**Background**

A university group studies touch between people and robots. It needs a six-axis research arm on a column, wearing soft sensing sleeves that cushion a contact and report it. Partner laboratories are waiting to start experiments. The first arms must therefore be in use soon and be easy to change as the work goes on. Ten are needed a year.

**Goals**

- Carry 3 kg at the tool face, hand included, with the arm level.
- Turn every joint at 180°/s.
- Reach at least 420 mm from the shoulder's lifting axis to the tool face.
- Lift the arm level to the front and to both sides, bend the elbow 90°, and pitch the wrist 80° either way.
- Pad the upper arm and the forearm all round, with at least two separately sensed zones on each.
- Still give a reading when a palm, 50 × 50 mm, pushes with 75 N.
- Let one person take the sleeves off and put them on without tools.

**Constraints**

- The shoulder is 800 to 1,000 mm above the floor. The foot fits in 400 × 400 mm and may be bolted down.
- Arm and stand together weigh at most 25 kg.
- The laboratory has a 24 V supply rated 32 A, and a PC with an RS-485 adapter.
- Hands fit a face with eight M3 threads on a 27 mm circle, a 17 mm pilot and one 2 mm dowel. They need power and data at the wrist.
- A latching stop within hand's reach cuts all drives, and only a separate action restarts them. After a stop or a loss of supply, the level, loaded arm sinks at no more than 60°/s.
- Use is indoors, in a dry, clean room.

**Design reasoning**

**What the shoulder has to hold**

The worst case is the arm held level with 3 kg at the tool face. I set the shoulder's lifting axis 225 mm from the elbow, the elbow 200 mm from the wrist, and the wrist 42 mm from the tool face, a reach of 467 mm. The payload then asks 3 × 9.81 × 0.467 = 13.7 N m.

For the links I allow 1.5 kg at 0.12 m, 1.6 kg at 0.28 m and 0.5 kg at 0.43 m, which adds 8.3 N m. The lift needs 22 N m. Swung out sideways, the arm hangs 39 mm further from the first axis, which needs about 25 N m.

**Hanging from a column**

An arm standing on a base can fall from almost any pose when its drives go dead. One that hangs comes to rest straight down, beside the person, so I hang it from a 76.2 mm slotted aluminium profile. The slots take the head plate, the hub and the stop box anywhere along their length. The first axis points out of the column, 900 mm above the floor.

The extended tool face is 707 mm from the column's middle, 487 mm beyond the front edge of a 340 mm square base. A 75 N push forwards at shoulder height adds 75 × 0.9 = 68 N m, while the stand's weight holds at most 15.5 × 9.81 × 0.22 = 33 N m, so the 10 mm steel base is bolted down.

**Six bought joints**

Separate motors, reducers and bearings would mean six housings to develop before the first arm moves. I buy closed 24 V servos with cycloidal reducer, encoders and driver inside. A dry, clean room asks for no boots or added seals.

- Shoulder swing: 200 W, 44 N m against 25 N m needed; capped at 32 N m in its driver to spare the horn's screws.
- Shoulder lift: 100 W, 25 N m against 22 N m. At 180°/s that is 22 × 3.14 = 69 W. The 200 W unit would give more margin, but is 18 mm longer and would widen the fork by as much.
- Upper-arm roll and elbow: 100 W each. The elbow's payload moment alone is 3 × 9.81 × 0.242 = 7.1 N m, so the 5 N m size fails.
- Forearm roll and wrist: 20 W, 5 N m. At the tool face 3 kg asks 1.2 N m; with its centre 100 mm further out, 3 × 9.81 × 0.142 = 4.2 N m.

**Forks round the pitch joints**

A pitch joint held by one cheek would put the whole side load through that plate and the servo's bearing. I hold each at both ends: one cheek on the horn, the other on a hollow idler disc in a thin ball bearing on the servo's back. With the arm swung sideways, 22 N m over about 0.1 m is some 220 N at each support.

The cheeks are 5 mm thick at the shoulder and 3 mm at elbow and wrist. Their screws enter the edges of 5 mm bridges, with only 1 mm of metal beside an M3 thread, so the forks are 7075-T6. Two 2 mm dowels at each bridge end locate the cheek; on the two large forks they are 48 mm apart. At the 35 N m peak they take 35 / 0.048 = 730 N each if friction takes nothing.

**Servos as bones**

A tube round the upper-arm servo would carry its case as dead weight. I make the case part of the structure instead. Four 6061 plates join it to a milled foot in a box of 59 × 60 mm. In the forearm two 3 mm plates join a wedge at the elbow to the roll servo. The elbow pivot lies 30 mm in front of the upper arm's axis and the forearm steps back by the same 30 mm, so the roll axes line up when the arm hangs straight. The elbow servo sits at 45° to the forearm.

**A skin of air**

Foam over an array of force sensors would locate a touch more finely, but needs many sensors and wires across moving joints. An air chamber is cushion and sensor in one. Two pads on each link give four zones, each with a tube to its own gauge sensor.

The pads are charged to at most 8.6 kPa and the sensors span 34.5 kPa. On a 50 × 50 mm palm that span is 34,500 × 0.0025 = 86 N. Welds running along the arm divide each pad into cells, so that it bends round the limb.

The films are 0.38 mm soft PVC, which forms and welds well. Hook-and-loop closures hold the sleeves, and small coins of the same tape stop them sliding. The upper sleeve is 450 mm long and needs 390 mm, so its end overlaps onto a hook field.

**Leads through the pivots**

The pitch servos have their sockets in the back, behind the idler. On the large ones the farthest corner of a plug is 10.0 mm from the axis, and the disc's bore has a radius of 10.5 mm. Finished leads are thus plugged in last, through the bore. Free loops take up the motion, each between ties or plugs.

The servos total 540 W: 22.5 A, or 31.5 A if all peak at 1.4 times rated torque. The hub splits this into three branches with 15 A fuses: 11.7 A for the swing, 5.8 A for the lift, 14 A for the rest. The swing's cap of 32 N m brings its share down to 11.7 × 32 / 62 = 6.0 A, and the sum to 25.8 A. Supply and branch plugs differ in size and can't be swapped.

**Stopping without brakes**

The servos have no brakes. Adding one at each pitch joint would widen its fork. Instead, two relays in series cut the drives, and the second then connects a braking resistor across them, so the falling arm drives its motors as generators. The second relay also drops if the supply fails. The stop and reset buttons sit behind the column, about 820 and 860 mm up, out of the arm's sweep.

Whoever works at the tool face, 0.7 m out, can't reach that stop. A second latching stop on a 3 m cable therefore comes in the box with the arm and plugs into the side of the stop box. Its two contacts lie in series with the first stop's, so the drives stay dead while its plug is out.

**Making ten a year**

No part earns a mould at this volume. Flat plates are laser-cut and drilled in jigs. Bridges, cradles, foot and wedge are milled, with details kept to faces a cutter reaches in a few set-ups. Shells and boxes are printed in nylon powder, so windows and nut pockets need no tooling. Each film needs a simple forming tool. Idler discs are turned, with the bearing seat ground.

**Building and mending**

Bearings are pressed onto their discs, and most dowels into their seats, on the bench. The stand comes first, then the swing servo with its leads already plugged in, the shoulder fork, upper arm, elbow, forearm and wrist. Then the remaining leads are connected and each joint is tried through its range. Shells and sleeves go on last. With the sleeves off, a pitch servo comes out after its leads, cradle screws, cheek screws and one cheek; on the lift servo a cable tie is cut as well.

**Against the brief**

None of the changes still called for below is in the model that follows; all must be made before its release.

- Payload: to be tested. The lift's torque suffices by the mass estimate, 22 of 25 N m. The swing servo's own output bearing also takes 22 + 6.6 × 9.81 × 0.06 = 26 N m of tilting, and the upper-arm roll servo's takes 22 − 6.6 × 9.81 × 0.034 = 20 N m; I have no rating for either. At 3 kg the load's centre may lie at most 100 mm beyond the tool face, and there the lift has no torque to spare. That adds 3 × 9.81 × 0.1 = 2.9 N m to each bearing, so the maker must confirm 29 and 23 N m. The forearm roll servo's bearing then takes 3 × 9.81 × 0.17 = 5.0 N m from the load, to be confirmed too.
- Speed: 180°/s rated; to be tested loaded.
- Reach: met, 467 mm.
- Lift and elbow: 95° outward and 100° in the controller, swing ±180°; the lead loops are to be tested at the ends. These ranges hold only with the upper sleeve shut.
- Wrist: missed as free motion. It turns 90° either way, but from 60° the tool fork can push the forearm sleeve's rim and disturb its reading. The forearm pads and the shell behind them must end higher, by what the fork's sweep with a hand asks; this costs padding.
- Padding and zones: two zones on each link, as asked. Padding all round is missed at the closures, where narrow strips hold no air. Soft foam, its thickness to be tested, must cover them.
- Palm push: to be tested. The sensor reads to 86 N, but the pad may bottom first: from 8.6 to 30 kPa its air must shrink by about 16%, and the palm covers only 2,500 mm² of a chamber of 128 × 164 mm, or 12%. The chambers must be made smaller or charged higher; size and pressure are to be worked out.
- Sleeves without tools: partly missed. Closures and tubes come apart by hand, but a pad loses its air with its tube off and must be refilled, on the forearm with a syringe. Each pad needs a tube coupling that shuts itself when pulled apart; a type small enough for the forearm's short tubes, and its place, are to be worked out.
- Shoulder height and foot: met, 900 mm and 340 × 340 mm.
- Mass: about 21 kg, estimated; to be weighed.
- Supply: met by the servos' ratings; losses to be tested. Uncapped, they would add up to 31.5 of 32 A at full peak, and a hand's 0.7 A would make 32.2 A. With the swing capped at 32 N m the sum is 25.8 + 0.7 = 26.5 A, which leaves 5.5 A for losses.
- Bus: met, RS-485 to every servo and on to the hand's plug at the wrist.
- Hand: the face matches. The wrist lead has a 3 A fuse and the small servos peak at 2.3 A, which leaves a hand about 0.7 A.
- Stop and restart: to be tested. The second stop lies beside whoever works at the tool face: 0.84 m down from its socket, 1 m along the floor and 0.9 m up again take 2.7 m of its 3 m cable. This is no certified safety circuit. A certified safety relay must switch and monitor both relays; its place and wiring in the power box are to be worked out.
- Sinking: estimated at 45°/s at most; to be tested. A branch that is cut or unplugged is not braked. Each servo needs its own braking resistor, switched in there when its voltage fails; size, weight and release at a restart are to be worked out, and the weight shortens the 100 mm allowed for the load.

One more weak spot is the swing horn. At 1.6 kN preload and friction of 0.15, its eight M3 screws hold 8 × 1,600 × 0.15 × 0.018 = 35 N m. That covers the 25 N m needed but not the servo's 62 N m peak, which would load the single dowel. The cap of 32 N m stays below the screws' hold and still covers the 25 + 2.9 = 28 N m asked with the load 100 mm out. The friction is assumed, so the screws' hold is to be tested, also in a stop from 180°/s, where no cap limits the braking. The 100 W servos' horns have the same eight screws and peak at 1.4 × 25 = 35 N m, all that these hold, so their drivers must be capped at 32 N m as well.

design.py (build123d, millimetres) builds the pieces and their assembly, and ends with product, the parts list, where each made piece names the folder of its shop programs. Its other words: bodies: what moves as one, the first standing still; joins: how the copies of a body hold; joints: a tree, each at 0 in the pose drawn; cables: drawn only; order: each copy with the way it comes from, and how far; show: about six seconds of the product at work; stands: false if it is held, hung or bolted down; mounted: what a wall, door or bench holds; carries: the load of its use; yearly: how many are made in a year; spec: the ratings, loads, sizes and flows of such a product; drives: what moves each axis; tools: tool points with their payload. Part 1 of 4:

FILE: design.py
"""Six-axis research arm on a column, with air-filled sensing sleeves; the upper sleeve is open, as it is while being fitted."""

from functools import cache
from math import acos, atan2, copysign, cos, degrees, exp, hypot, radians, sin, tan
from types import SimpleNamespace as Sizes

from build123d import *


BOTH = (-1, 1)
ON = (Align.CENTER, Align.CENTER, Align.MIN)
UNDER = (Align.CENTER, Align.CENTER, Align.MAX)


def polar(r, angle):
    return r * cos(radians(angle)), r * sin(radians(angle))


def bolt_circle(d):
    return [polar(d / 2, 45 * k) for k in range(8)]


def corners(x, y):
    return [(i * x, j * y) for i in BOTH for j in BOTH]


# ---------------------------------------------------------------- holes and fits
M25 = Sizes(d=2.5, pitch=0.45, core=2.05, clear=2.9, thread=6.5, drill=8)
M3 = Sizes(d=3, pitch=0.5, core=2.5, clear=3.4, thread=6.5, drill=8)
M4 = Sizes(d=4, pitch=0.7, core=3.3, clear=4.5)
M5 = Sizes(d=5, pitch=0.8, clear=5.5)
M8 = Sizes(d=8, pitch=1.25, core=6.8, clear=9, thread=22)
SINK = 2.24  # ISO 10642 head, in diameters
LEAD_IN = 0.5
PILOT_PLAY, SEAT_PLAY, SHAFT_PRESS = 0.04, 0.02, 0.01  # idler bearings: the outer ring slides in a seat bored H7, the inner is pressed on a seat ground k5
PILOT_HIGH = 1.5
DOWEL, DOWEL_LONG, DOWEL_PROUD, DOWEL_ANGLE = 2, 6, 2.5, 202.5
DOWEL_SEAT, DOWEL_HOLE, DOWEL_DRILL, DOWEL_REAMED = 1.99, 2.03, (1.8, 4.5), 4  # reamed H7: an m6 dowel is tight in its seat, and slides in its hole
CUTTER_ROUND = 3.5
TAPPING_PILOT, BOARD_HOLE = 2.3, 3.2
CAP_HEADS = {2.5: (4.5, 2.5, 2), 3: (5.5, 3, 2.5), 4: (7, 4, 3), 8: (13, 8, 6)}  # across, high, key
BUTTON_HEADS = {2.5: (4.7, 1.4, 1.5), 3: (5.7, 1.65, 2), 5: (9.5, 2.75, 3)}
SUNK_HEADS = {3: (6.72, 1.86, 2), 8: (17.92, 4.96, 5)}
PAN_HEADS = {2.9: (5.6, 2.4, 2)}

# ---------------------------------------------------------------- servos and idlers
SERVO_200, SERVO_100, SERVO_20 = 126, 108, 84  # from the horn's face to the back
IDLER_PLATE, IDLER_FLOOR, IDLER_SPIGOT, SPIGOT_WALL = 5, 0.8, 2, 1
BEARING, IDLER_GAP, IDLER_FLANGE, IDLER_SHOULDER = 4, 0.5, 3.5, 1
IDLER, IDLER_DISC = IDLER_PLATE + IDLER_GAP + IDLER_FLANGE, BEARING + IDLER_GAP + IDLER_FLANGE
SPAN, WRIST_SPAN = SERVO_100 + IDLER, SERVO_20 + IDLER  # between the cheeks
LARGE = Sizes(side=54, edge=1.5, horn=48, circle=36, pilot=25, dowel=20.5, row=18, waist=52, flange=31, first=10, cover=5, span=SPAN,
              idler_screws=corners(23, 15), bearing=(25, 32), recess=30, bore=21, way=21, cradle=(-28, 29), cradle_holes=(34, 46, 58, 70, 82), pocket=44)
SMALL = Sizes(side=42, edge=1, horn=35, circle=27, pilot=17, dowel=14.5, row=17.5, waist=40, flange=29, first=9, cover=1, span=WRIST_SPAN,
              idler_screws=corners(18, 11), bearing=(17, 23), recess=21, bore=13, way=15, cradle=(-19, 19), cradle_holes=(33, 45, 57), pocket=34)
HORN, FRONT_PLATE, HOLE_PITCH, HOLE_DEEP = 6, 6, 12, 6
JOURNAL, JOURNAL_PLAY = 6, 0.05
GROOVE, GROOVE_FROM, GROOVE_END = 6, 43, 6  # the corner grooves of the tie screws
SEAM, HATCH, HATCH_AT, HORN_DISH = 0.4, (22, 12), 21, 4
PANEL, PANEL_AT, LAMP, LAMP_AT, LAMP_DEEP = (28, 50), 69, 5, 83, 1.4  # the sunk panel of a large servo, and its status lamp
CORNER_HOLE, CORNER_HOLE_IN = (2.2, 2), 3.2
RECESS, SOCKET, PLUG_GRIP = 3, 6, 0.04  # sockets in the servo's back
BUS_PLUG, BUS_AT, BUS_PITCH = (12, 3.8), 2.2, 2.5
POWER_PLUG, POWER_AT, POWER_PITCH = (8, 4), 7.2, 4
PORT_PLUG, PORT_AT = (3, 9), 10  # analogue port
CRADLE_FLOOR, CRADLE_WALL, CRADLE_EDGE, CRADLE_POCKET, CRADLE_SLOT, CRADLE_PLAY = 7, 3, 3.5, 4, (24, 3), 0.15


def hole_depths(size, length):
    """How far behind the horn's face the case has its pairs of holes."""
    return [size.first, *range(size.first + 2 * HOLE_PITCH, length - 2, HOLE_PITCH)][:9 if length > SERVO_100 else 7]


def dowels(size):
    return [polar(size.dowel, DOWEL_ANGLE), polar(size.dowel, DOWEL_ANGLE - 180)]


# ---------------------------------------------------------------- stand
BASE, BASE_THICK, BASE_SHIFT, BASE_ROUND = 340, 10, -50, 15
FLOOR_BOLTS, FLOOR_HOLE = [(x, y + BASE_SHIFT) for x, y in corners(145, 145)], 13.5
COLUMN, COLUMN_ROUND = 76.2, 4  # 3 x 3 inch slotted profile
COLUMN_LONG = 922
SLOT_AT, SLOT_MOUTH, SLOT_LIP, SLOT_WIDE, SLOT_STEP, SLOT_FLOOR, SLOT_DEEP = COLUMN / 4, 8.1, 2.2, 20, 5, 9, 12.3
COLUMN_ROOM = [(16, 11.5), (11.5, 16), (11.5, 24), (6.5, 31), (6.5, 35), (-6.5, 35), (-6.5, 31), (-11.5, 24)]  # a quarter of the hollow
CORES = corners(SLOT_AT, SLOT_AT)
CAP, CAP_PEG = 4.5, (6.9, 10)
SLOT_NUT, SLOT_NUT_TAPER = (14, 18, 8), (4, 1.5)
SHOULDER_HIGH = BASE_THICK + COLUMN_LONG - 32
HEAD_HIGH, HEAD_THICK = 53, 12
HEAD_SCREWS, HEAD_BORE, HEAD_SEAT = corners(SLOT_AT, 15), 14, 5
HEAD_CHANNEL, HEAD_CHANNEL_DEEP, HEAD_CHANNEL_FROM = 22, 7, -12
BRACKET_FLANGE, BRACKET_LEG, BRACKET_LONG = 9, 4, 102
BRACKET_SCREWS = [(34.5, 9.5 * k) for k in range(-2, 3)]
HORN_OUT = 180  # from the column's middle to the first horn
BRACKET_HOLES = [(y, HORN_OUT - COLUMN / 2 - HEAD_THICK - depth) for depth in hole_depths(LARGE, SERVO_200)[1:8] for y in (-LARGE.row, LARGE.row)]
GUSSET, GUSSET_WIDE, GUSSET_TIP, GUSSET_WALL, GUSSET_SCREW = 80, 72, 7, 6, 43
HUB, HUB_DEEP, HUB_WALL, HUB_ROUND, HUB_EDGE, HUB_DOWN = (66, 105), 28.5, 2, 6, 4, 162
HUB_FLOOR, HUB_BOSS, HUB_POST, HUB_SEAT = 2.5, 20.5, 8.5, 2  # the board lies high, so that its plugs stand out of the lid
HUB_SCREWS, HUB_MOUNTS = corners(23, 42), [(-SLOT_AT, 25), (SLOT_AT, -5)]
HUB_BOARD, BOARD = (56, 94), 1.6
HUB_SUPPLY, HUB_POWER, HUB_BUS = (0, -40), [(-14, -16), (0, -16), (14, -16)], [(15, -1), (-15, -1)]  # in; the three branches; in and out
XT60 = Sizes(body=(15.6, 8.2), header=14, mated=24, pitch=7.2, pin=4.5)
XT30 = Sizes(body=(10.2, 5.2), header=11, mated=21, pitch=5, pin=2.7)
BUS_HEADER = Sizes(body=(12.5, 4.5), header=6, mated=10)
HEADER_WALL, HEADER_SOCKET = 0.8, 4
HUB_CONNECTORS = {"supply": (XT60, [HUB_SUPPLY]), "power": (XT30, HUB_POWER), "bus": (BUS_HEADER, HUB_BUS)}

# ---------------------------------------------------------------- the power box on the base and the stop box on the column's back
BOX_WALL, BOX_TOP, SOCKET_HIGH = 2.5, 4, 42
POWER_BOX, POWER_BOX_AT, POWER_EAR, POWER_SCREWS = (96, 160, 64), (108, -12), 4, corners(54, 55)
POWER_VENT, POWER_VENT_PITCH, POWER_VENTS, POWER_VENT_ROWS = (3, 14), 8, 11, (14, 48)
POWER_BOARD, POWER_BOARD_SCREWS, MAIN_FUSE_AT, MAIN_FUSE_PEG = (86, 136), corners(38, 63), (-16, 35.5), 2.4
POWER_PLUGS, STOP_PLUG, STOP_PLUG_AT = [(-20, 52), (-16, -43)], (17.5, 3.8, 9), (10, 52)  # in and out; the stop cable
INLET, BUS_SOCKET, BUS_SOCKET_AT, INLET_BARREL = 22, 16, 24, 16
INLET_LOOP = [(44, 48), (26, 54.5), (12, 56), (3.5, 52.5), (0, 44), (3.5, 35.5), (12, 32), (26, 37.5), (38, 42.5), (48, 39)]  # slack in the inlet's lead: it is plugged in with the box lifted
STOP_BOX, STOP_HIGH, STOP_SCREWS, STOP_MOUNTS = (60, 100, 40), 835, corners(24, 44), [(SLOT_AT, -22), (SLOT_AT, 22)]
STOP_BUTTON, STOP_BARREL, STOP_BUTTON_AT, RESET_AT, STOP_CABLE_HIGH = 22, 28, -16, 28, 22
GLAND, GLAND_PITCH, GLAND_THREAD, GLAND_LONG, GLAND_BORE = 16, 1.5, 8, 22, 7.6
INLET_SEAT, BUS_SEAT = (Pos(x, POWER_BOX[1] / 2, SOCKET_HIGH) * Rot(-90, 0, 0) for x in (POWER_PLUGS[0][0], BUS_SOCKET_AT))
POWER_GLANDS = [Pos(*POWER_PLUGS[1], POWER_BOX[2]), Pos(*STOP_PLUG_AT, POWER_BOX[2]), Pos(BUS_SOCKET_AT, -POWER_BOX[1] / 2, SOCKET_HIGH) * Rot(90, 0, 0)]
STOP_GLAND = Pos(0, -STOP_BOX[1] / 2, STOP_CABLE_HIGH) * Rot(90, 0, 0)
STOP_SOCKET = Pos(-STOP_BOX[0] / 2, 6, STOP_CABLE_HIGH) * Rot(0, -90, 0)  # for the second stop, which lies loose on its own cable

# ---------------------------------------------------------------- what holds and guards the leads
TIE_MOUNT, TIE_STRAP = (13, 13, 3), (2.5, 1)
TIES = {"Shoulder": (12.4, 2.4), "Lift": (8, 2.4), "Core": (8, 2.4), "Upper arm": (14, 5.4), "Forearm": (6, 1.5)}  # the bundle's width and height
LEAD_FUSE = (9, 4.5, 12)
EDGING, EDGING_LIP, EDGING_FROM = 0.8, 1, 27.5

# ---------------------------------------------------------------- forks
FORK, FORK_THICK = 54, 5
BRIDGE_SCREWS, BRIDGE_SLOT, BRIDGE_SLOT_AT, BRIDGE_SLOT_ROUND = (-18, -6, 6, 18), (10, 24), 28.5, 3.5
BRIDGE_DOWELS, WRIST_DOWELS = (-24, 24), (-18, 18)  # they locate the cheeks and carry the drive's torque into the bridge
STIFFENER, STIFFENER_SCREWS, STIFFENER_RELIEF, RIB, RIB_SCREWS = 22, (4.5, 15.5), (93, 2), 9, (4.5,)
SHOULDER_OUT, SHOULDER_DROP, ELBOW_OFFSET, ELBOW_DROP = 60, 39, 30, 51  # from a bridge's outer face and middle to the pivot
WRIST_FORK, WRIST_REACH, WRIST_SCREWS, WRIST_RIB, WRIST_RIB_SCREWS = 42, 42, (-12, 0, 12), 6.5, (3.3,)
RIB_AT, WRIST_RIB_AT = (FORK - FORK_THICK) / 2, (WRIST_FORK - FORK_THICK) / 2
SHOULDER_CHEEK = Sizes(
    servo=LARGE, thick=5, round=24.5, window=None,
    corners=[(SHOULDER_OUT - back, SHOULDER_DROP + side * FORK / 2) for back, side in ((9, -1), (0, -1), (0, 1), (31, 1))],
    bridge=[(SHOULDER_OUT - FORK_THICK / 2, SHOULDER_DROP + s) for s in BRIDGE_SCREWS],
    pins=[(SHOULDER_OUT - FORK_THICK / 2, SHOULDER_DROP + s) for s in BRIDGE_DOWELS],
    ribs=[(SHOULDER_OUT - FORK_THICK - s, SHOULDER_DROP + side * RIB_AT) for side, screws in ((1, STIFFENER_SCREWS), (-1, RIB_SCREWS)) for s in screws])
ELBOW_CHEEK = Sizes(
    servo=LARGE, thick=3, round=24.5, window=[(20, 28), (34, 22), (47, 32), (47, 42), (20, 42)],
    corners=[(ELBOW_OFFSET + side * FORK / 2, ELBOW_DROP - down) for down, side in ((27, 1), (0, 1), (0, -1), (13, -1))],
    bridge=[(ELBOW_OFFSET + s, ELBOW_DROP - FORK_THICK / 2) for s in BRIDGE_SCREWS],
    pins=[(ELBOW_OFFSET + s, ELBOW_DROP - FORK_THICK / 2) for s in BRIDGE_DOWELS],
    ribs=[(ELBOW_OFFSET + RIB_AT, ELBOW_DROP - FORK_THICK - s) for s in STIFFENER_SCREWS])
WRIST_CHEEK = Sizes(
    servo=SMALL, thick=3, round=17.5, window=[(-11, -31), (11, -31), (11, -22), (-11, -22)],
    corners=[(side * WRIST_FORK / 2, up - WRIST_REACH) for up, side in ((12, -1), (0, -1), (0, 1), (12, 1))],
    bridge=[(s, FORK_THICK / 2 - WRIST_REACH) for s in WRIST_SCREWS],
    pins=[(s, FORK_THICK / 2 - WRIST_REACH) for s in WRIST_DOWELS],
    ribs=[(side * WRIST_RIB_AT, FORK_THICK + WRIST_RIB_SCREWS[0] - WRIST_REACH) for side in BOTH])

# ---------------------------------------------------------------- upper arm, measured down from the horn of its roll servo
UPPER_ARM = 191
BRIDGE_DOWN = UPPER_ARM - ELBOW_DROP
CORE_TOP, CORE_END, FACE_PLATE, SIDE_PLATE = 6, 133, 3, 2.5
CORE_WIDE, CORE_DEEP = LARGE.side + 2 * SIDE_PLATE, LARGE.side + 2 * FACE_PLATE
FOOT_TOP, FOOT_SCREWS, FOOT_CHANNEL, FOOT_FLOOR = 113, (118, 129), 26, 10
FACE_HOLES = [(i * LARGE.row, -z) for z in (*hole_depths(LARGE, SERVO_100)[:2], hole_depths(LARGE, SERVO_100)[3], *FOOT_SCREWS) for i in BOTH]
FACE_WINDOW, FACE_WINDOW_AT, FACE_WINDOW_ROUND = (24, 11), 123.5, 3.5
FOOT_SIDE_SCREW = 8
SIDE_HOLES = [(i * x, -z) for x, z in ((LARGE.row, hole_depths(LARGE, SERVO_100)[1]), (FOOT_SIDE_SCREW, FOOT_SCREWS[0])) for i in BOTH]
SHELL_DOWN, SHELL_LONG, SHELL_WAIST, SHELL_FLARE, SHELL_ROUND, SHELL_SPLIT = 75.5, 94, (67, 74), 3, 4, 0.8
SHELL_RELIEF, SHELL_PLAY = (44, 64), 0.5  # room for the screw heads, and play across the clamp
SHELL_CHANNEL = (18, 66.4)  # the leads run down the core under the shell, clear of the sleeve
SHELL_DIAMOND = (13, 34)
SHELL_END_WINDOW = [(6.5, 27), (15, 6), (27.5, 42.5), (4.5, 42.5)]
SHELL_EDGE_WINDOW = [(17.5, 0), (28, -27), (28, 27)]
SHELL_SIDE_WINDOWS = [[(-25, 42), (0, 5), (25, 42)], [(-25, -42), (0, -5), (25, -42)], [(4, 0), (30, -38), (30, 38)], [(-4, 0), (-30, 38), (-30, -38)]]
LUG, LUG_LONG, LUG_OUT, LUG_AT, LUG_SEAT, NUT_POCKET = 10, 9, 42.5, 34, 5.5, 5.8
SADDLE, SADDLE_THICK, SADDLE_OUT, SADDLE_ROUND, SADDLE_EAR = (64, 84), 2, LUG_OUT + LUG / 2 + 2.2, 6, 4
SADDLE_RAIL, SADDLE_RAIL_AT = (3, 24), 28

# ---------------------------------------------------------------- forearm, measured down from the elbow axis
FOREARM, ELBOW_TILT = 200, 45
WRIST_DROP = SMALL.side / 2 + CRADLE_FLOOR
ROLL_DOWN = FOREARM - WRIST_DROP
SEAT_DOWN = LARGE.side / 2 + CRADLE_FLOOR
WEDGE_TOP, WEDGE_END, WEDGE_SCREWS, WEDGE_HOLE, WEDGE_HOLE_AT = 6, 68, (50, 62), 18, 52
LINK_PLATE, LINK_TOP, LINK_END, LINK_WINDOW, LINK_WINDOW_AT = 3, 45, 167, (20, 84), 112
LINK_HOLES = [(i * SMALL.row, -z) for z in (*WEDGE_SCREWS, *(ROLL_DOWN - d for d in hole_depths(SMALL, SERVO_20) if d in (9, 33, 57, 81))) for i in BOTH]
FORE_SHELL, FORE_SHELL_ROUND, FORE_SHELL_LONG, FORE_SHELL_DOWN, FORE_SHELL_WALL = (118, 92), 30, 84, 127, 2.5  # 0.4 into the filled pads
FORE_JAW, FORE_JAW_FROM, FORE_JAW_AT, FORE_JAW_SCREW = (25, 32, 10), 18, 24, 32
FORE_WINDOWS = [(0, 0, 14, 36), (-24, 0, 8, 17), (24, 0, 8, 17)]  # y, z and half sizes
SENSOR_BOARD, SENSOR_DOWN, SENSOR_SCREWS, SPACER = (44, 34), 59, [(-13, 3), (13, 3)], 4
SENSORS, SENSOR_BODY, SENSOR_PORT, SENSOR_PLUG = [(10.5 * k - 15.75, -7) for k in range(4)], (8, 7, 3.5), (2.2, 6), (0, 11)
RIBBON_PLUG, RIBBON_PITCH = (14, 4.5, 8), 1.27
CLEAR_TAPE, CLEAR_TAPE_AT, CLEAR_TAPE_TURN = (24, 17, 0.1), (39, -3), -33
SPARE_PLUG, SPARE_PLUG_TILT, SPARE_PLUG_TURN = (94, -10, -34), 140, 0

# ---------------------------------------------------------------- sleeves
FILM = 0.38
BONE_LONG, BONE_EYE, BONE_BAR = 52, 12.5, 4  # dog-bone welds, from eye to eye
BONE_FLARE, BONE_UNDER, BONE_REACH = 30, 2.2, 14  # draft on the dents of the welds
CHAMBER_HIGH, CORNER_PULL = 128, (0.04, 0.11)  # the filled chamber draws its edges in between the corners
ROUNDING, SUNK = 8, 2  # how fast the wall rises from a weld, and how deep it starts
FOLD, NET, RIM_CORNER, RIM_NOTCH = 3, 9, 2, 5.5  # the notches as the trimming cutter leaves them
CLOSURE, CLOSURE_HALF, CLOSURE_MATED, FORE_CLOSURE = (38, 156), 1.5, 2.5, 150
STITCH, STITCH_STEP, THREAD, STITCH_BOX = 3.6, 1.7, 0.3, (28, 138)
PORT_SEAT, PORT_HOLE, FITTING_THREAD, BARB, BARB_GRIP = 12, 4.9, 4.83, (9, 5.5), 5
COIN, COIN_POCKET, COIN_BOSS, FORE_COINS = 13, 15, (19, 6.5), [(-21, 0), (21, 0)]  # hook-and-loop coins keep each sleeve from sliding and turning
COIN_SEATS = {"right": (corners(17, 10), -11.8), "front": (FORE_COINS, 44.6), "back": (FORE_COINS, 44.6)}  # flats of the inner films, and their level
COIN_HIGH = FILM + CLOSURE_MATED
# Shut, the upper sleeve is 450 long between its closures and needs 390 round shell, saddle and filled pads: the loop strip is drawn on
# past the hook strip, 60 along the flap and up the right pad's end cell, and holds on the hook field there.
HOOK_FIELD, HOOK_FIELD_AT = (25, 100), -59
FILL_VALVES = {"front": (-35, 17, -46), "back": (-45, 29, -46)}  # they stand in the forearm sleeve's upper mouth
FLAP = 25  # from a fold to the middle of its closure
LAP = CLOSURE_MATED + 2 * FILM
SLEEVE_AT, SLEEVE_ROLL, PAD_STEP, FREE_CLOSURE = (8, SADDLE_OUT + COIN_HIGH - COIN_SEATS["right"][1], -69), 2, 5, -114
PADS = {
    # x along the pad, y up the arm, z the way it is drawn off its tool; fill and ports: (-z film, +z film)
    "left": Sizes(long=164, pitch=46, fill=(12, 12), folds=((-160, 60), (91, 73)), deep=42, ports=([(-57, -50)], [(57, -56)]),
                  rim=[(-150, 93), (-95, 96), (-70, 92), (-69, 105), (-42, 97), (0, 94), (34, 97), (34, 77), (60, 78), (84, 84), (115, 84),
                       (115, -96), (84, -96), (41, -90), (-38, -88), (-108, -98), (-150, -93)]),
    "right": Sizes(long=152, pitch=40, fill=(13, 12), folds=((-85, 65), (85, 87)), deep=44, ports=([(-10, -54)], [(50, -50)]),
                   rim=[(-115, 84), (-83, 84), (-83, 106), (-40, 103), (-38, 79), (115, 79), (115, -90), (-40, -87), (-78, -94), (-115, -94)]),
    "front": Sizes(long=168, pitch=46, fill=(11, 13), deep=19, ports=([(23, 48), (-23, 48)], []),
                   rim=[(-90, 78), (-49, 78), (-46, 103), (-31, 103), (-23, 88), (-5, 88), (15, 83), (45, 83), (53, 94), (90, 94),
                        (90, -79), (45, -79), (26, -72), (-17, -73), (-40, -66), (-56, -79), (-90, -79)]),
    "back": Sizes(long=168, pitch=46, fill=(11, 12), deep=19, ports=([(-23, 48), (23, 48)], []),
                  rim=[(-90, 88), (55, 88), (64, 98), (90, 98), (90, -86), (64, -86), (55, -79), (-90, -79)]),
}
FLAP_DRAFT = tan(radians(3))
FORE_SLEEVE_DOWN, FORE_SLEEVE_TURN, FORE_FLAT, FORE_CROWN, FORE_BONE, FORE_CHAMBER = 122, 4, 18, 3, 43, 0.96
FORE_ROWS = [  # up the arm, to the left closure, to the right closure, to the front, to the back, fullness of the section
    (-96, 74, 74, 55, 68, 0.7), (-80, 73, 73, 55, 68, 0.7), (-65, 71, 72, 57, 67, 0.66), (-48, 73, 74, 58, 61, 0.64), (-30, 74, 69, 58, 58, 0.64),
    (-5, 74, 68, 58, 58, 0.64), (18, 72, 70, 58, 58, 0.64), (35, 71, 76, 58, 58, 0.64), (50, 69, 78, 58, 58, 0.66), (66, 67, 74, 58, 58, 0.73),
    (85, 67, 74, 59, 58, 0.83), (114, 68, 75, 61, 58, 0.87)]

# ---------------------------------------------------------------- axes: angles from hanging straight, and the frame of each link
POSE = {"shoulder swing": 7.2, "shoulder lift": 3.2, "upper arm roll": -60.5, "elbow": -31.5, "forearm roll": 44.5, "wrist pitch": 82}
# The lift ends 40 degrees inward: just beyond, the shut sleeve meets the swing servo, whatever the swing.
LIMITS = {"shoulder swing": (-180, 180), "shoulder lift": (-95, 40), "upper arm roll": (-90, 90), "elbow": (-100, 40), "forearm roll": (-90, 90), "wrist pitch": (-90, 90)}
HEAD = Pos(0, 0, SHOULDER_HIGH)
YOKE = HEAD * Pos(0, -HORN_OUT, 0) * Rot(0, -POSE["shoulder swing"], 0)
SHOULDER = YOKE * Pos(0, -SHOULDER_OUT, -SHOULDER_DROP) * Rot(POSE["shoulder lift"], 0, 0)
UPPER = SHOULDER * Pos(0, 0, -SEAT_DOWN) * Rot(0, 0, POSE["upper arm roll"])
ELBOW = UPPER * Pos(0, -ELBOW_OFFSET, -UPPER_ARM) * Rot(POSE["elbow"], 0, 0)
FORE = ELBOW * Pos(0, ELBOW_OFFSET, 0)
WRIST = FORE * Pos(0, 0, -FOREARM) * Rot(0, 0, POSE["forearm roll"])
HAND = WRIST * Rot(POSE["wrist pitch"], 0, 0)
TILTED = ELBOW * Rot(ELBOW_TILT, 0, 0)
SHELL = UPPER * Pos(0, 0, -SHELL_DOWN)
WEDGE_SEAT = Pos(0, -ELBOW_OFFSET, 0) * Rot(ELBOW_TILT, 0, 0) * Pos(0, 0, -SEAT_DOWN)
SIDEWAYS = Plane.YZ.location  # a plate's x, y and z along a link's y, z and x
FACING = Rot(90, 0, 0)  # a plate that faces -y
OVER = Rot(180, 0, 0)
HALF_TURNS = (Rot(0, 0, 0), Rot(0, 0, 180))


def flap(name, way):
    """The middle of the closure on the folded flap at one end of an open pad."""
    x, angle = PADS[name].folds[way > 0]
    return Pos(x, 0, 0) * Rot(0, way * angle, 0) * Pos(way * FLAP, 0, 0)


PAD_AT = {"right": UPPER * Pos(SLEEVE_AT) * Rot(0, SLEEVE_ROLL, 0) * Rot(90, 180, 0)}
PAD_AT["left"] = PAD_AT["right"] * flap("right", 1) * Pos(0, PAD_STEP, -LAP) * Rot(0, 180, 0) * flap("left", 1).inverse()
for pad_name, turn in zip(("front", "back"), HALF_TURNS):
    PAD_AT[pad_name] = FORE * Pos(0, 0, -FORE_SLEEVE_DOWN) * Rot(0, 0, FORE_SLEEVE_TURN) * turn * FACING


# ---------------------------------------------------------------- holes that go in from a side: (mouth, way in)
def end_holes(long, spots):
    return [((i * long / 2, y, FORK_THICK / 2), (-i, 0, 0)) for i in BOTH for y in spots]


def placed(frame, spots):
    """Holes down into the xy plane of a frame."""
    plane = Plane(frame)
    return [(tuple(plane.from_local_coords((x, y, 0))), tuple(-plane.z_dir)) for x, y in spots]


def face_holes(half, spots, turns=HALF_TURNS):
    return [hole for turn in turns for hole in placed(turn * FACING * Pos(0, 0, half), spots)]


QUARTER_TURNS = (Rot(0, 0, 90), Rot(0, 0, -90))
FOOT_TAPS = [*placed(Rot(0, 180, 0), bolt_circle(LARGE.circle)),
             *face_holes(LARGE.side / 2, [(i * LARGE.row, BRIDGE_DOWN - z) for i in BOTH for z in FOOT_SCREWS]),
             *face_holes(LARGE.side / 2, [(i * FOOT_SIDE_SCREW, BRIDGE_DOWN - FOOT_SCREWS[0]) for i in BOTH], QUARTER_TURNS)]
FOOT_DOWELS = placed(Rot(0, 180, 0), dowels(LARGE))
WEDGE_TAPS = [*placed(WEDGE_SEAT, bolt_circle(LARGE.circle)), *face_holes(SMALL.side / 2, LINK_HOLES[:4]),
              *placed(SIDEWAYS * Pos(0, -SENSOR_DOWN, SMALL.side / 2), SENSOR_SCREWS)]
WEDGE_DOWELS = placed(WEDGE_SEAT, dowels(LARGE))
HEAD_TAPS = placed(Pos(0, 0, HEAD_THICK), [(i * x, y) for i in BOTH for x, y in BRACKET_SCREWS])
COLUMN_TAPS = placed(OVER, CORES)


def cradle_spots(size):
    return [(depth - size.span / 2, CRADLE_FLOOR + size.side / 2 - size.row) for depth in size.cradle_holes]


def case_taps(size, length):
    depths = hole_depths(size, length)
    pairs = lambda chosen: [(i * size.row, -depth) for depth in chosen for i in BOTH]
    return [*face_holes(size.side / 2, pairs(depths)), *face_holes(size.side / 2, pairs(depths[:2 if size is LARGE else 1]), QUARTER_TURNS),
            *placed(Pos(0, 0, -length) * OVER, size.idler_screws)]


# ================================================================ sleeves
def fore_row(y):
    """The sizes of the closed sleeve at height y, on a smooth curve through its rows."""
    k = max(i for i, row in enumerate(FORE_ROWS[:-1]) if row[0] <= y)
    before, a, b, after = (FORE_ROWS[min(max(i, 0), len(FORE_ROWS) - 1)] for i in range(k - 1, k + 3))
    step = b[0] - a[0]
    t = (y - a[0]) / step
    return [(1 + 2 * t) * (1 - t) ** 2 * a[i] + t * t * (3 - 2 * t) * b[i]
            + t * (1 - t) * step * ((1 - t) * (b[i] - before[i]) / (b[0] - before[0]) - t * (after[i] - a[i]) / (after[0] - a[0])) for i in range(1, 6)]


def fore_section(name, y):
    """Half widths (-x, +x), crown and fullness of a forearm pad; the front pad's flaps lie outside the back pad's."""
    left, right, front, back, full = fore_row(y)
    return ((left + LAP / 2, right + LAP / 2), front, full) if name == "front" else ((right - LAP / 2, left - LAP / 2), back, full)


def weld_level(name, x, y):
    """Height of the surface on which a pad's two films meet."""
    if name in ("left", "right"):
        return 0
    halves, crown, full = fore_section(name, y)
    arch = lambda t: (1 - t) ** 2 * (1 + 2 * t) + 3 * full * t * t * (1 - t)  # half of the arch, from its foot
    foot, top, edge = 0, 1, halves[1] if x > FORE_CROWN else -halves[0]
    for _ in range(30):
        t = (foot + top) / 2
        foot, top = (t, top) if arch(t) * abs(edge - FORE_CROWN) > abs(x - FORE_CROWN) else (foot, t)
    return FORE_FLAT + (crown - FORE_FLAT) * arch(1 - t)


def wall_point(name, side, u, v):
    """A point of the filled wall, u along the pad and v up from the chamber's middle."""
    pad, flat = PADS[name], name in ("left", "right")
    gaps = [pad.long / 2 - u, pad.long / 2 + u, CHAMBER_HIGH / 2 - v, CHAMBER_HIGH / 2 + v]
    for bone in (-pad.pitch, 0, pad.pitch):
        bar = hypot(u - bone, max(abs(v) - BONE_LONG / 2, 0)) - BONE_BAR / 4
        eye = hypot(u - bone, abs(v) - BONE_LONG / 2) - BONE_EYE / 2 + 1
        gaps.append(hypot(max(min(bar, eye), 0), 2.2))
    creases = [hypot(2 * (u - bone), 15) for bone in (-pad.pitch, 0, pad.pitch)] if flat else [hypot(2 * (abs(v) - BONE_LONG / 2), 13)]
    free = sum(max(gap, 1e-3) ** -2 for gap in gaps + creases) ** -0.5
    rise = (pad.fill[side > 0] * 1.25 + SUNK) * (1 - exp(-free / ROUNDING)) - SUNK
    if flat:
        return Vector(u * (1 + CORNER_PULL[0] * (2 * v / CHAMBER_HIGH) ** 4), v * (1 + CORNER_PULL[1] * (2 * u / pad.long) ** 4), side * rise)
    beyond = max(abs(u) - pad.pitch, 0) / (pad.long / 2 - pad.pitch)
    end = FORE_CHAMBER * fore_section(name, v)[0][u > 0]
    x = (min(abs(u) / pad.pitch, 1) * FORE_BONE + (end - FORE_BONE) * beyond * (1.3 - 0.3 * beyond)) * (1 if u > 0 else -1)
    return Vector(x, v, weld_level(name, x, v) + side * rise * (1 + beyond * (0.8 if side > 0 else 0.2)))


@cache
def wall_grid(name, side):
    """The net of a wall: four bays along the pad by three up it, which meet at the eyes of the dog-bones."""
    pad = PADS[name]
    steps = lambda *marks: [a + (b - a) * k / NET for a, b in zip(marks, marks[1:]) for k in range(NET)] + [marks[-1]]
    along = steps(-pad.long / 2, -pad.pitch, 0, pad.pitch, pad.long / 2)
    return [[wall_point(name, side, u, v) for u in along] for v in steps(-CHAMBER_HIGH / 2, -BONE_LONG / 2, BONE_LONG / 2, CHAMBER_HIGH / 2)]


def port_level(name, side, x, y):
    """Height of the flat seat of an air port, on the air side of the film."""
    return side * round(max(side * p.Z for row in wall_grid(name, side) for p in row if hypot(p.X - x, p.Y - y) < PORT_SEAT * 0.8), 1)


def dog_bone(skin):
    """The dent of a weld, which widens away from the weld surface."""
    size = lambda across, z: across / 2 - skin / cos(radians(BONE_FLARE)) + z * tan(radians(BONE_FLARE))
    with BuildPart() as part:
        with BuildSketch(Plane.XZ):
            Polygon(*((i * size(BONE_BAR, z), z) for i, z in ((-1, -BONE_UNDER), (1, -BONE_UNDER), (1, BONE_REACH), (-1, BONE_REACH))), align=None)
        extrude(amount=BONE_LONG / 2, both=True)
        with Locations(*[(0, j * BONE_LONG / 2, -2 * BONE_UNDER) for j in BOTH]):
            Cone(size(BONE_EYE, -2 * BONE_UNDER), size(BONE_EYE, BONE_REACH), BONE_REACH + 2 * BONE_UNDER, align=ON)
    return part.part


def wall_bays(name, side, skin):
    """The net of a wall, grown by skin, and its bays."""
    grid = wall_grid(name, side)
    near = lambda i, j: grid[min(max(i, 0), len(grid) - 1)][min(max(j, 0), len(grid[0]) - 1)]
    normal = lambda i, j: (near(i, j + 1) - near(i, j - 1)).cross(near(i + 1, j) - near(i - 1, j)).normalized()
    net = [[p + normal(i, j) * side * skin for j, p in enumerate(row)] for i, row in enumerate(grid)]
    return net, [Face.make_bezier_surface([row[j:j + NET + 1] for row in net[i:i + NET + 1]]) for i in range(0, 3 * NET, NET) for j in range(0, 4 * NET, NET)]


def pillow(name, side, skin):
    """The air under one film, grown by skin."""
    (net, bays), pad = wall_bays(name, side, skin), PADS[name]
    seats = [(x, y, port_level(name, side, x, y)) for x, y in pad.ports[side > 0]]
    if side < 0 and name in COIN_SEATS:
        seats += [(x, y, COIN_SEATS[name][1]) for x, y in COIN_SEATS[name][0]]
    down = Vector(0, 0, -side * 26)
    border = [Edge.make_bezier(*line[k:k + NET + 1]) for line in (net[0], net[-1], [row[0] for row in net], [row[-1] for row in net]) for k in range(0, len(line) - 1, NET)]
    with BuildPart() as part:
        add(Solid(Shell([*bays, *(Face.extrude(edge, down) for edge in border), *(bay.translate(down) for bay in bays)])))
        for x, y, level in seats:
            with Locations(Plane((x, y, level + side * skin), z_dir=(0, 0, side))):
                Cone(PORT_SEAT / 2 + skin + 2, PORT_SEAT / 2 + skin, 12, align=UNDER)
        pitch = pad.pitch if name in ("left", "right") else FORE_BONE
        for x in (-pitch, 0, pitch):
            slope = (weld_level(name, x + 1, 0) - weld_level(name, x - 1, 0)) / 2
            add(Plane((x, 0, weld_level(name, x, 0)), x_dir=(1, 0, slope), z_dir=(-side * slope, 0, side)) * dog_bone(skin), mode=Mode.SUBTRACT)
    return part.part


def arch_section(name, y, lift, floor):
    (left, right), crown, full = fore_section(name, y)
    top, flank = crown + lift, lambda x, z: (x - copysign(FLAP_DRAFT, x) * z, z)
    with BuildLine() as outline:
        for x in (right + lift, -left - lift):
            Bezier(flank(x, FORE_FLAT), flank(x, FORE_FLAT + full * (top - FORE_FLAT)), (FORE_CROWN + full * (x - FORE_CROWN), top), (FORE_CROWN, top))
        Polyline(flank(-left - lift, FORE_FLAT), flank(-left - lift, floor), flank(right + lift, floor), flank(right + lift, FORE_FLAT))
    return Plane.XZ.offset(-y) * Face(Wire(outline.edges()))


@cache
def weld_block(name, lift):
    """All that lies below a pad's weld surface, raised by lift."""
    pad = PADS[name]
    floor = -pad.deep - 8
    with BuildPart() as part:
        if name in ("left", "right"):
            (x0, angle0), (x1, angle1) = pad.folds
            fold = lambda x, angle, way: x + way * lift * tan(radians(angle / 2))
            foot = lambda x, angle, way: (fold(x, angle, way) + way * (lift - floor) / tan(radians(angle)), floor)
            with BuildSketch(Plane.XZ) as section:
                Polygon(foot(x0, angle0, -1), foot(x1, angle1, 1), (fold(x1, angle1, 1), lift), (fold(x0, angle0, -1), lift), align=None)
                fillet(section.vertices().group_by(Axis.Y)[-1], FOLD + lift)
            extrude(amount=115, both=True)
        else:
            loft([arch_section(name, y, lift, floor - 2) for y in range(FORE_ROWS[0][0], FORE_ROWS[-1][0] + 1, 14)])
            split(bisect_by=Plane.XY.offset(floor))
    return part.part


@cache
def under_film(name, side, skin):
    """All that lies below one face of a film: skin 0 is its air side, FILM its outside."""
    with BuildPart() as part:
        add(weld_block(name, side * skin))
        add(pillow(name, side, skin), mode=Mode.ADD if side > 0 else Mode.SUBTRACT)
    return part.part


def pad_rim(name):
    points = [Vector(point) for point in PADS[name].rim[::-1]]
    notches = [b for a, b, c in zip(points[-1:] + points, points, points[1:] + points) if (b - a).cross(c - b).Z < 0]
    with BuildSketch() as rim:
        Polygon(*points, align=None)
        for radius, chosen in ((RIM_NOTCH, notches), (RIM_CORNER, [point for point in points if point not in notches])):
            fillet([vertex for vertex in rim.vertices() if Vector(vertex) in chosen], radius)
    return rim.sketch


def between(upper, lower):
    """The thin solid between the tops of two blocks that share their floor and their ends."""
    def caps(block):
        flat = block.faces().filter_by(GeomType.PLANE)
        return flat.sort_by(Axis.Z)[0], flat.sort_by(Axis.Y)[0], flat.sort_by(Axis.Y)[-1]

    tops = [face for block in (upper, lower) for face in block.faces() - ShapeList(caps(block))]
    edges = [face for a, b in zip(caps(upper), caps(lower)) for face in (a - b).faces()]
    return Solid(Shell(tops + edges))


def make_film(name, side):
    pad = PADS[name]
    top, bottom = (FILM, 0) if side > 0 else (0, FILM)  # formed to the shape that the air gives it
    with BuildPart() as part:
        add(between(under_film(name, side, top), under_film(name, side, bottom)))
        extrude(Pos(0, 0, -pad.deep) * pad_rim(name), amount=150, dir=(0, 0, 1), mode=Mode.INTERSECT)
        for x, y in pad.ports[side > 0]:
            with Locations((x, y, port_level(name, side, x, y))):
                Cylinder(PORT_HOLE / 2, 4, mode=Mode.SUBTRACT)
    return part.part


def make_closure(thick):
    with BuildPart() as part:
        Box(*CLOSURE, thick, align=ON)
    return part.part


def zigzag():
    """The seam round and across a closure."""
    a, b, c, d = (Vector(x * STITCH_BOX[0] / 2, y * STITCH_BOX[1] / 2) for x, y in ((-1, 1), (1, 1), (1, -1), (-1, -1)))
    with BuildSketch() as seam:
        for start, end in ((a, b), (b, c), (c, d), (d, a), (a + (3, -1), c + (-3, 1))):
            run = (end - start).normalized()
            across = Vector(-run.Y, run.X) * STITCH / 2
            points = [start + run * STITCH_STEP * k + across * (-1) ** k for k in range(-1, round((end - start).length / STITCH_STEP) + 1)]
            Polygon(*(p - across * 0.35 for p in points), *(p + across * 0.35 for p in points[::-1]), align=None)
    return seam.sketch


def make_stitching():
    with BuildPart() as part:
        extrude(zigzag(), amount=THREAD, dir=(0, 0, 1))
    return part.part


def flap_layer(way, start, end, wide, long, leans=(1, 1)):
    """A layer on a flap of the front pad, from start to end outside its weld surface; its faces lean 1 like that flap, -1 like the back pad's."""
    flap = lambda out: [(way * (fore_section("front", long * k / 32)[0][way > 0] + out), long * k / 32) for k in range(-16, 17)[::way]]
    with BuildPart() as part:
        for z in (-wide / 2, wide / 2):
            with BuildSketch(Plane.XY.offset(z)):
                Polygon(*flap(end - leans[1] * FLAP_DRAFT * z), *flap(start - leans[0] * FLAP_DRAFT * z)[::-1], align=None)
        loft(ruled=True)
    return part.part


def make_fore_closure(way):  # the loop strip, inside a flap of the front pad
    return flap_layer(way, -LAP / 2, -FILM, 2 * FORE_FLAT, FORE_CLOSURE, (0, 1))


def make_fore_hook_strip(way):  # outside a flap of the back pad
    return flap_layer(way, FILM - LAP, -LAP / 2, 2 * FORE_FLAT, FORE_CLOSURE, (-1, 0))


def make_fore_stitching(way, lean=1):
    start = FILM if lean > 0 else -LAP - FILM - THREAD
    with BuildPart() as part:
        extrude(Plane.ZY * zigzag(), amount=100, dir=(way, 0, 0))
        add(flap_layer(way, start, start + THREAD, *CLOSURE, (lean, lean)), mode=Mode.INTERSECT)
    return part.part


def make_coin():
    with BuildPart() as part:
        Cylinder(COIN / 2, CLOSURE_MATED, align=ON)
    return part.part


def make_hook_field():  # stuck on the end cell of the right pad's outer film
    with BuildPart() as part:
        for bay in wall_bays("right", 1, FILM)[1][::4]:
            extrude(bay, amount=CLOSURE_HALF, dir=(0, 0, 1))
        with Locations((HOOK_FIELD_AT, 0)):
            Box(*HOOK_FIELD, 60, mode=Mode.INTERSECT)
    return part.part


def make_fitting():
    """Brass elbow, 10-32 thread to a barb for 1/16 inch tube."""
    with BuildPart() as part:
        Cylinder(FITTING_THREAD / 2, 4.5, align=UNDER)
        Cylinder(PORT_SEAT / 2 - 0.5, 0.8, align=ON)
        with BuildSketch():
            RegularPolygon(4, 6, major_radius=False)
        extrude(amount=3)
        Cylinder(3, BARB[1] + 2.5, align=ON)
        with Locations(Plane.YZ.shift_origin((0, 0, BARB[1]))):
            Cylinder(SENSOR_PORT[0] / 2, BARB[0], align=ON)
            Cylinder(0.6, BARB[0], align=ON, mode=Mode.SUBTRACT)
        with Locations((0, 0, BARB[1] + 1)):
            Cylinder(1, 12, align=UNDER, mode=Mode.SUBTRACT)
    return part.part


def make_panel_nut(thread, flats, high):
    with BuildPart() as part:
        with BuildSketch():
            RegularPolygon(flats / 2, 6, major_radius=False)
            Circle(thread / 2, mode=Mode.SUBTRACT)
        extrude(amount=high)
    return part.part


def make_fill_valve():
    with BuildPart() as part:
        Cylinder(PORT_HOLE / 2 - 0.05, 4, align=UNDER)
        Cylinder(PORT_SEAT / 2 - 0.5, 1, align=ON)
        Cylinder(3.5, 5, align=ON)
    return part.part


def make_tube_valve():  # a check valve with a barb below and a female luer (ISO 80369-7) for the syringe above
    with BuildPart() as part:
        Cylinder(SENSOR_PORT[0] / 2, BARB_GRIP, align=UNDER)
        Cylinder(4, 9, align=ON)
        Cylinder(3.25, 18, align=ON)
        with Locations((0, 0, 18)):
            Cone(1.9, 2.15, 8, align=UNDER, mode=Mode.SUBTRACT)
    return part.part


# ================================================================ features
def bores(holes, d, deep):
    with Locations(*[Plane(mouth, z_dir=way) for mouth, way in holes]):
        Cylinder(d / 2, deep, align=ON, mode=Mode.SUBTRACT)


def tapped(holes, size):
    bores(holes, size.d, size.thread)
    bores(holes, size.core, size.drill)


def reamed(holes):
    bores(holes, DOWEL_SEAT, DOWEL_REAMED)
    bores(holes, *DOWEL_DRILL)


def through(spots, d):
    with Locations(*spots):
        Hole(d / 2)


def pilot_bore(d, mouth):
    """A locating bore on the z axis, with its lead-in at the mouth."""
    Hole(d / 2)
    with Locations(mouth):
        Cone(d / 2, d / 2 + LEAD_IN, LEAD_IN, align=UNDER, mode=Mode.SUBTRACT)


def rounded(points, radius):
    with BuildSketch() as shape:
        Polygon(*points, align=None)
        fillet(shape.vertices(), radius)
    return shape.sketch


# ================================================================ stand
def make_base_plate():
    with BuildPart() as part:
        with BuildSketch():
            with Locations((0, BASE_SHIFT)):
                RectangleRounded(BASE, BASE, BASE_ROUND)
        extrude(amount=BASE_THICK)
        through(FLOOR_BOLTS, FLOOR_HOLE)
        with Locations(POWER_BOX_AT):
            through(POWER_SCREWS, M4.d)
            through(POWER_BOARD_SCREWS, M3.d)
        with Locations(OVER):
            with Locations(*CORES):
                CounterSinkHole(M8.clear / 2, SINK * M8.d / 2, counter_sink_angle=90)
    return part.part


def column_section():
    half = COLUMN / 2
    flank = [(SLOT_MOUTH / 2, 0), (SLOT_MOUTH / 2, SLOT_LIP), (SLOT_WIDE / 2, SLOT_LIP), (SLOT_WIDE / 2, SLOT_STEP), (SLOT_FLOOR / 2, SLOT_DEEP)]
    slot = [*((x, half - deep) for x, deep in flank[::-1]), *((-x, half - deep) for x, deep in flank)]
    with BuildSketch() as section:
        RectangleRounded(COLUMN, COLUMN, COLUMN_ROUND)
        with PolarLocations(0, 4):
            with Locations((-SLOT_AT, 0), (SLOT_AT, 0)):
                Polygon(*slot, align=None, mode=Mode.SUBTRACT)
        Polygon(*(Vector(p).rotate(Axis.Z, 90 * k) for k in range(4) for p in COLUMN_ROOM), align=None, mode=Mode.SUBTRACT)
        with Locations(*CORES):
            Circle(M8.core / 2, mode=Mode.SUBTRACT)
    return section.sketch


def make_column():
    with BuildPart() as part:
        extrude(column_section(), amount=COLUMN_LONG)
        bores(COLUMN_TAPS, M8.d, M8.thread)
    return part.part


def make_column_cap():
    with BuildPart() as part:
        with BuildSketch():
            RectangleRounded(COLUMN, COLUMN, COLUMN_ROUND)
        extrude(amount=CAP)
        fillet(part.edges().group_by(Axis.Z)[-1], 1.5)
        with Locations(*CORES):
            Cylinder(CAP_PEG[0] / 2, CAP_PEG[1], align=UNDER)
    return part.part


def make_cloth_tape():
    with BuildPart() as part:
        with BuildSketch(Plane.XZ):
            Polygon((0, 0), (0, -14), (-0.3, -14), (-0.3, 0.3), (20, 0.3), (20, 0), align=None)
        extrude(amount=12.5, both=True)
    return part.part

def make_block(*size):
    with BuildPart() as part:
        Box(*size, align=ON)
    return part.part


def make_ring(bore, outside, high):
    with BuildPart() as part:
        Cylinder(outside / 2, high, align=ON)
        Hole(bore / 2)
    return part.part


def make_bearing_ring(bore, outside):
    with BuildPart() as part:
        add(make_ring(bore, outside, BEARING))
        chamfer(part.edges().filter_by(GeomType.CIRCLE), 0.25)
    return part.part


def make_slot_nut(size):
    with BuildPart() as part:
        Box(*SLOT_NUT, align=UNDER)
        chamfer(part.edges().filter_by(Axis.Y).group_by(Axis.Z)[0], *SLOT_NUT_TAPER[::-1], reference=part.faces().sort_by(Axis.Z)[0])
        Hole(size.d / 2)
    return part.part


def make_gusset():
    """Stock corner bracket of the column's series; x across, y up the column, z out from it."""
    inner = GUSSET + GUSSET_TIP - GUSSET_WALL * (1 + 2 ** 0.5)
    with BuildPart() as part:
        with BuildSketch(Plane.YZ):
            Polygon((0, 0), (0, GUSSET), (-GUSSET_TIP, GUSSET), (-GUSSET, GUSSET_TIP), (-GUSSET, 0), align=None)
        extrude(amount=GUSSET_WIDE / 2, both=True)
        extrude(Plane.YZ * rounded([(-GUSSET_WALL, GUSSET_WALL), (-GUSSET_WALL, inner), (-inner, GUSSET_WALL)], 3), amount=GUSSET_WIDE, both=True, mode=Mode.SUBTRACT)
        with Locations(*[(i * SLOT_AT, -GUSSET_SCREW, GUSSET) for i in BOTH]):
            CounterBoreHole(M8.clear / 2, HEAD_BORE / 2, GUSSET - GUSSET_WALL)
    return part.part


def head_channel():
    with BuildSketch() as channel:
        with Locations((0, HEAD_CHANNEL_FROM)):
            RectangleRounded(HEAD_CHANNEL, HEAD_HIGH, CUTTER_ROUND + 1, align=(Align.CENTER, Align.MIN))
    return channel.sketch


def make_head_plate():
    with BuildPart() as part:
        Box(COLUMN, HEAD_HIGH, HEAD_THICK, align=ON)
        with Locations(*[(x, y, HEAD_THICK) for x, y in HEAD_SCREWS]):
            CounterBoreHole(M8.clear / 2, HEAD_BORE / 2, HEAD_THICK - HEAD_SEAT)
        extrude(Pos(0, 0, HEAD_THICK) * head_channel(), amount=-HEAD_CHANNEL_DEEP, mode=Mode.SUBTRACT)
        tapped(HEAD_TAPS, M3)
    return part.part


def make_shoulder_bracket():
    """x out from the servo's middle, y up, z out from the head plate."""
    inner, outer = LARGE.side / 2, LARGE.side / 2 + BRACKET_LEG
    with BuildPart() as part:
        with BuildSketch(Plane.XZ):
            Polygon((inner, 0), (COLUMN / 2, 0), (COLUMN / 2, BRACKET_FLANGE), (outer, BRACKET_FLANGE), (outer, BRACKET_LONG), (inner, BRACKET_LONG), align=None)
        extrude(amount=HEAD_HIGH / 2, both=True)
        through(BRACKET_SCREWS, M3.clear)
        bores(placed(SIDEWAYS * Pos(0, 0, outer), BRACKET_HOLES), M3.clear, BRACKET_LEG)
    return part.part


def make_hub_box():
    with BuildPart() as part:
        with BuildSketch():
            RectangleRounded(*HUB, HUB_ROUND)
        extrude(amount=HUB_BOSS + BOARD)
        with BuildSketch(Plane.XY.offset(HUB_FLOOR)):
            RectangleRounded(HUB[0] - 2 * HUB_WALL, HUB[1] - 2 * HUB_WALL, HUB_ROUND - HUB_WALL)
        extrude(amount=HUB_DEEP, mode=Mode.SUBTRACT)
        with Locations(*HUB_SCREWS):
            Cylinder(HUB_POST / 2, HUB_BOSS, align=ON)
        through(HUB_SCREWS, TAPPING_PILOT)
        through(HUB_MOUNTS, M5.clear)
    return part.part


def make_hub_lid():
    top = HUB_BOSS + BOARD
    with BuildPart() as part:
        with BuildSketch(Plane.XY.offset(top)):
            RectangleRounded(*HUB, HUB_ROUND)
        extrude(amount=HUB_DEEP - top)
        fillet(part.edges().group_by(Axis.Z)[-1], HUB_EDGE)
        with BuildSketch(Plane.XY.offset(top)):
            RectangleRounded(HUB[0] - 2 * HUB_WALL, HUB[1] - 2 * HUB_WALL, HUB_ROUND - HUB_WALL)
        extrude(amount=HUB_DEEP - HUB_WALL - top, mode=Mode.SUBTRACT)
        with BuildSketch():
            for kind, spots in HUB_CONNECTORS.values():
                with Locations(*spots):
                    RectangleRounded(kind.body[0] + 2, kind.body[1] + 2, 1)
        extrude(amount=HUB_DEEP, mode=Mode.SUBTRACT)
        with Locations(*[(x, y, HUB_DEEP) for x, y in HUB_SCREWS]):
            Cylinder(HUB_POST / 2 + 0.5, HUB_DEEP - top, align=UNDER)
            CounterBoreHole(M3.clear / 2, 3.1, HUB_DEEP - top - HUB_SEAT)
    return part.part


def make_board(size, screws):
    with BuildPart() as part:
        Box(*size, BOARD, align=ON)
        through(screws, BOARD_HOLE)
    return part.part


def pin_holes(kind, spots):
    through([(x + i * kind.pitch / 2, y) for x, y in spots for i in BOTH], kind.pin)


def make_hub_board():
    with BuildPart() as part:
        add(make_board(HUB_BOARD, HUB_SCREWS))
        pin_holes(XT60, [HUB_SUPPLY])
        pin_holes(XT30, HUB_POWER)
    return part.part


def make_power_board():
    with BuildPart() as part:
        add(make_board(POWER_BOARD, POWER_BOARD_SCREWS))
        pin_holes(XT60, POWER_PLUGS)
        through([MAIN_FUSE_AT], MAIN_FUSE_PEG)
    return part.part


def make_header(kind):
    with BuildPart() as part:
        Box(*kind.body, kind.header, align=ON)
        with Locations((0, 0, kind.header)):
            Box(*(side - 2 * HEADER_WALL - PLUG_GRIP for side in kind.body), HEADER_SOCKET, align=UNDER, mode=Mode.SUBTRACT)
    return part.part


def make_header_plug(kind):
    with BuildPart() as part:
        Box(*kind.body, kind.mated - kind.header, align=ON)
        Box(*(side - 2 * HEADER_WALL for side in kind.body), HEADER_SOCKET, align=UNDER)
    return part.part


def panel_hole(seat, thread, wall):
    bores(placed(seat, [(0, 0)]), thread + 0.4, wall)


def make_power_box():  # a vented hood over the power board
    wide, long, high = POWER_BOX
    with BuildPart() as part:
        with BuildSketch():
            RectangleRounded(wide, long, HUB_ROUND)
        extrude(amount=high)
        fillet(part.edges().group_by(Axis.Z)[-1], 3)
        with BuildSketch():
            with Locations(*[(0, y) for _, y in POWER_SCREWS[:2]]):
                SlotCenterToCenter(2 * POWER_SCREWS[-1][0], 3 * POWER_EAR)
        extrude(amount=POWER_EAR)
        with BuildSketch():
            RectangleRounded(wide - 2 * BOX_WALL, long - 2 * BOX_WALL, HUB_ROUND - BOX_WALL)
        extrude(amount=high - BOX_TOP, mode=Mode.SUBTRACT)
        with BuildSketch(Plane.YZ):
            with Locations(*[(0, z) for z in POWER_VENT_ROWS]):
                with GridLocations(POWER_VENT_PITCH, 1, POWER_VENTS, 1):
                    Rectangle(*POWER_VENT)
        extrude(amount=wide, both=True, mode=Mode.SUBTRACT)
        through(POWER_SCREWS, M4.clear)
        for seat, thread in ((INLET_SEAT, INLET), (BUS_SEAT, BUS_SOCKET), *((seat, GLAND) for seat in POWER_GLANDS)):
            panel_hole(seat, thread, BOX_TOP)
    return part.part


def make_stop_box():
    wide, long, high = STOP_BOX
    with BuildPart() as part:
        with BuildSketch():
            RectangleRounded(wide, long, HUB_ROUND)
        extrude(amount=high)
        with BuildSketch(Plane.XY.offset(BOX_TOP)):
            RectangleRounded(wide - 2 * BOX_WALL, long - 2 * BOX_WALL, HUB_ROUND - BOX_WALL)
        extrude(amount=high, mode=Mode.SUBTRACT)
        with Locations(*STOP_SCREWS):
            Cylinder(HUB_POST / 2, high, align=ON)
        through(STOP_SCREWS, TAPPING_PILOT)
        through(STOP_MOUNTS, M5.clear)
        panel_hole(STOP_GLAND, GLAND, BOX_WALL)
        panel_hole(STOP_SOCKET, BUS_SOCKET, BOX_WALL)
    return part.part


def make_stop_lid():
    with BuildPart() as part:
        with BuildSketch():
            RectangleRounded(*STOP_BOX[:2], HUB_ROUND)
        extrude(amount=BOX_TOP)
        fillet(part.edges().group_by(Axis.Z)[-1], 1.5)
        through([(0, STOP_BUTTON_AT), (0, RESET_AT)], STOP_BUTTON + 0.4)  # IEC 60947-5-1, 22 mm
        with Locations(*[(x, y, BOX_TOP) for x, y in STOP_SCREWS]):
            CounterBoreHole(M3.clear / 2, 3.1, BOX_TOP - HUB_SEAT)
    return part.part


def make_reset_button():
    with BuildPart() as part:
        Cylinder(STOP_BUTTON / 2, STOP_BARREL, align=UNDER)
        Cylinder(14.5, 6, align=ON)
        Cylinder(10.5, 7, align=ON)
    return part.part


def make_stop_button():
    with BuildPart() as part:
        Cylinder(STOP_BUTTON / 2, STOP_BARREL, align=UNDER)
        Cylinder(14.5, 6, align=ON)
        Cylinder(9, 16, align=ON)
        with Locations((0, 0, 16)):
            Cylinder(20, 11, align=ON)
        fillet(part.edges().group_by(Axis.Z)[-1], 7)
    return part.part


def make_panel_socket(thread):
    with BuildPart() as part:
        Cylinder(thread / 2, INLET_BARREL, align=UNDER)
        Cylinder(thread / 2 + 2, 3, align=ON)
        Cylinder(thread / 2 - 1, 13, align=ON)
        bores(placed(Pos(0, 0, 13), [(0, 0)]), thread - 5, 9)
    return part.part


def make_gland():
    with BuildPart() as part:
        with BuildSketch():
            RegularPolygon(9.5, 6, major_radius=False)
        extrude(amount=3.5)
        Cylinder(GLAND / 2, GLAND_THREAD, align=UNDER)
        Cylinder(9.5, GLAND_LONG, align=ON)
        fillet(part.edges().group_by(Axis.Z)[-1], 4)
        Hole(GLAND_BORE / 2)
    return part.part


def make_tie(wide, high):  # an adhesive mount, and its tie drawn tight round leads that run along y
    strap, thick = TIE_STRAP
    with BuildPart() as part:
        Box(*TIE_MOUNT, align=ON)
        with BuildSketch(Plane.XZ):
            with Locations((0, TIE_MOUNT[2] + high / 2)):
                RectangleRounded(wide + 2 * thick, high + 2 * thick, thick + 0.5)
                RectangleRounded(wide, high, 0.5, mode=Mode.SUBTRACT)
        extrude(amount=strap / 2, both=True)
    return part.part


def make_lead_fuse():  # in the plus wire of a lead that runs along z, under one shrink sleeve with the other three
    with BuildPart() as part:
        with BuildSketch():
            RectangleRounded(*LEAD_FUSE[:2], 2)
        extrude(amount=LEAD_FUSE[2])
    return part.part
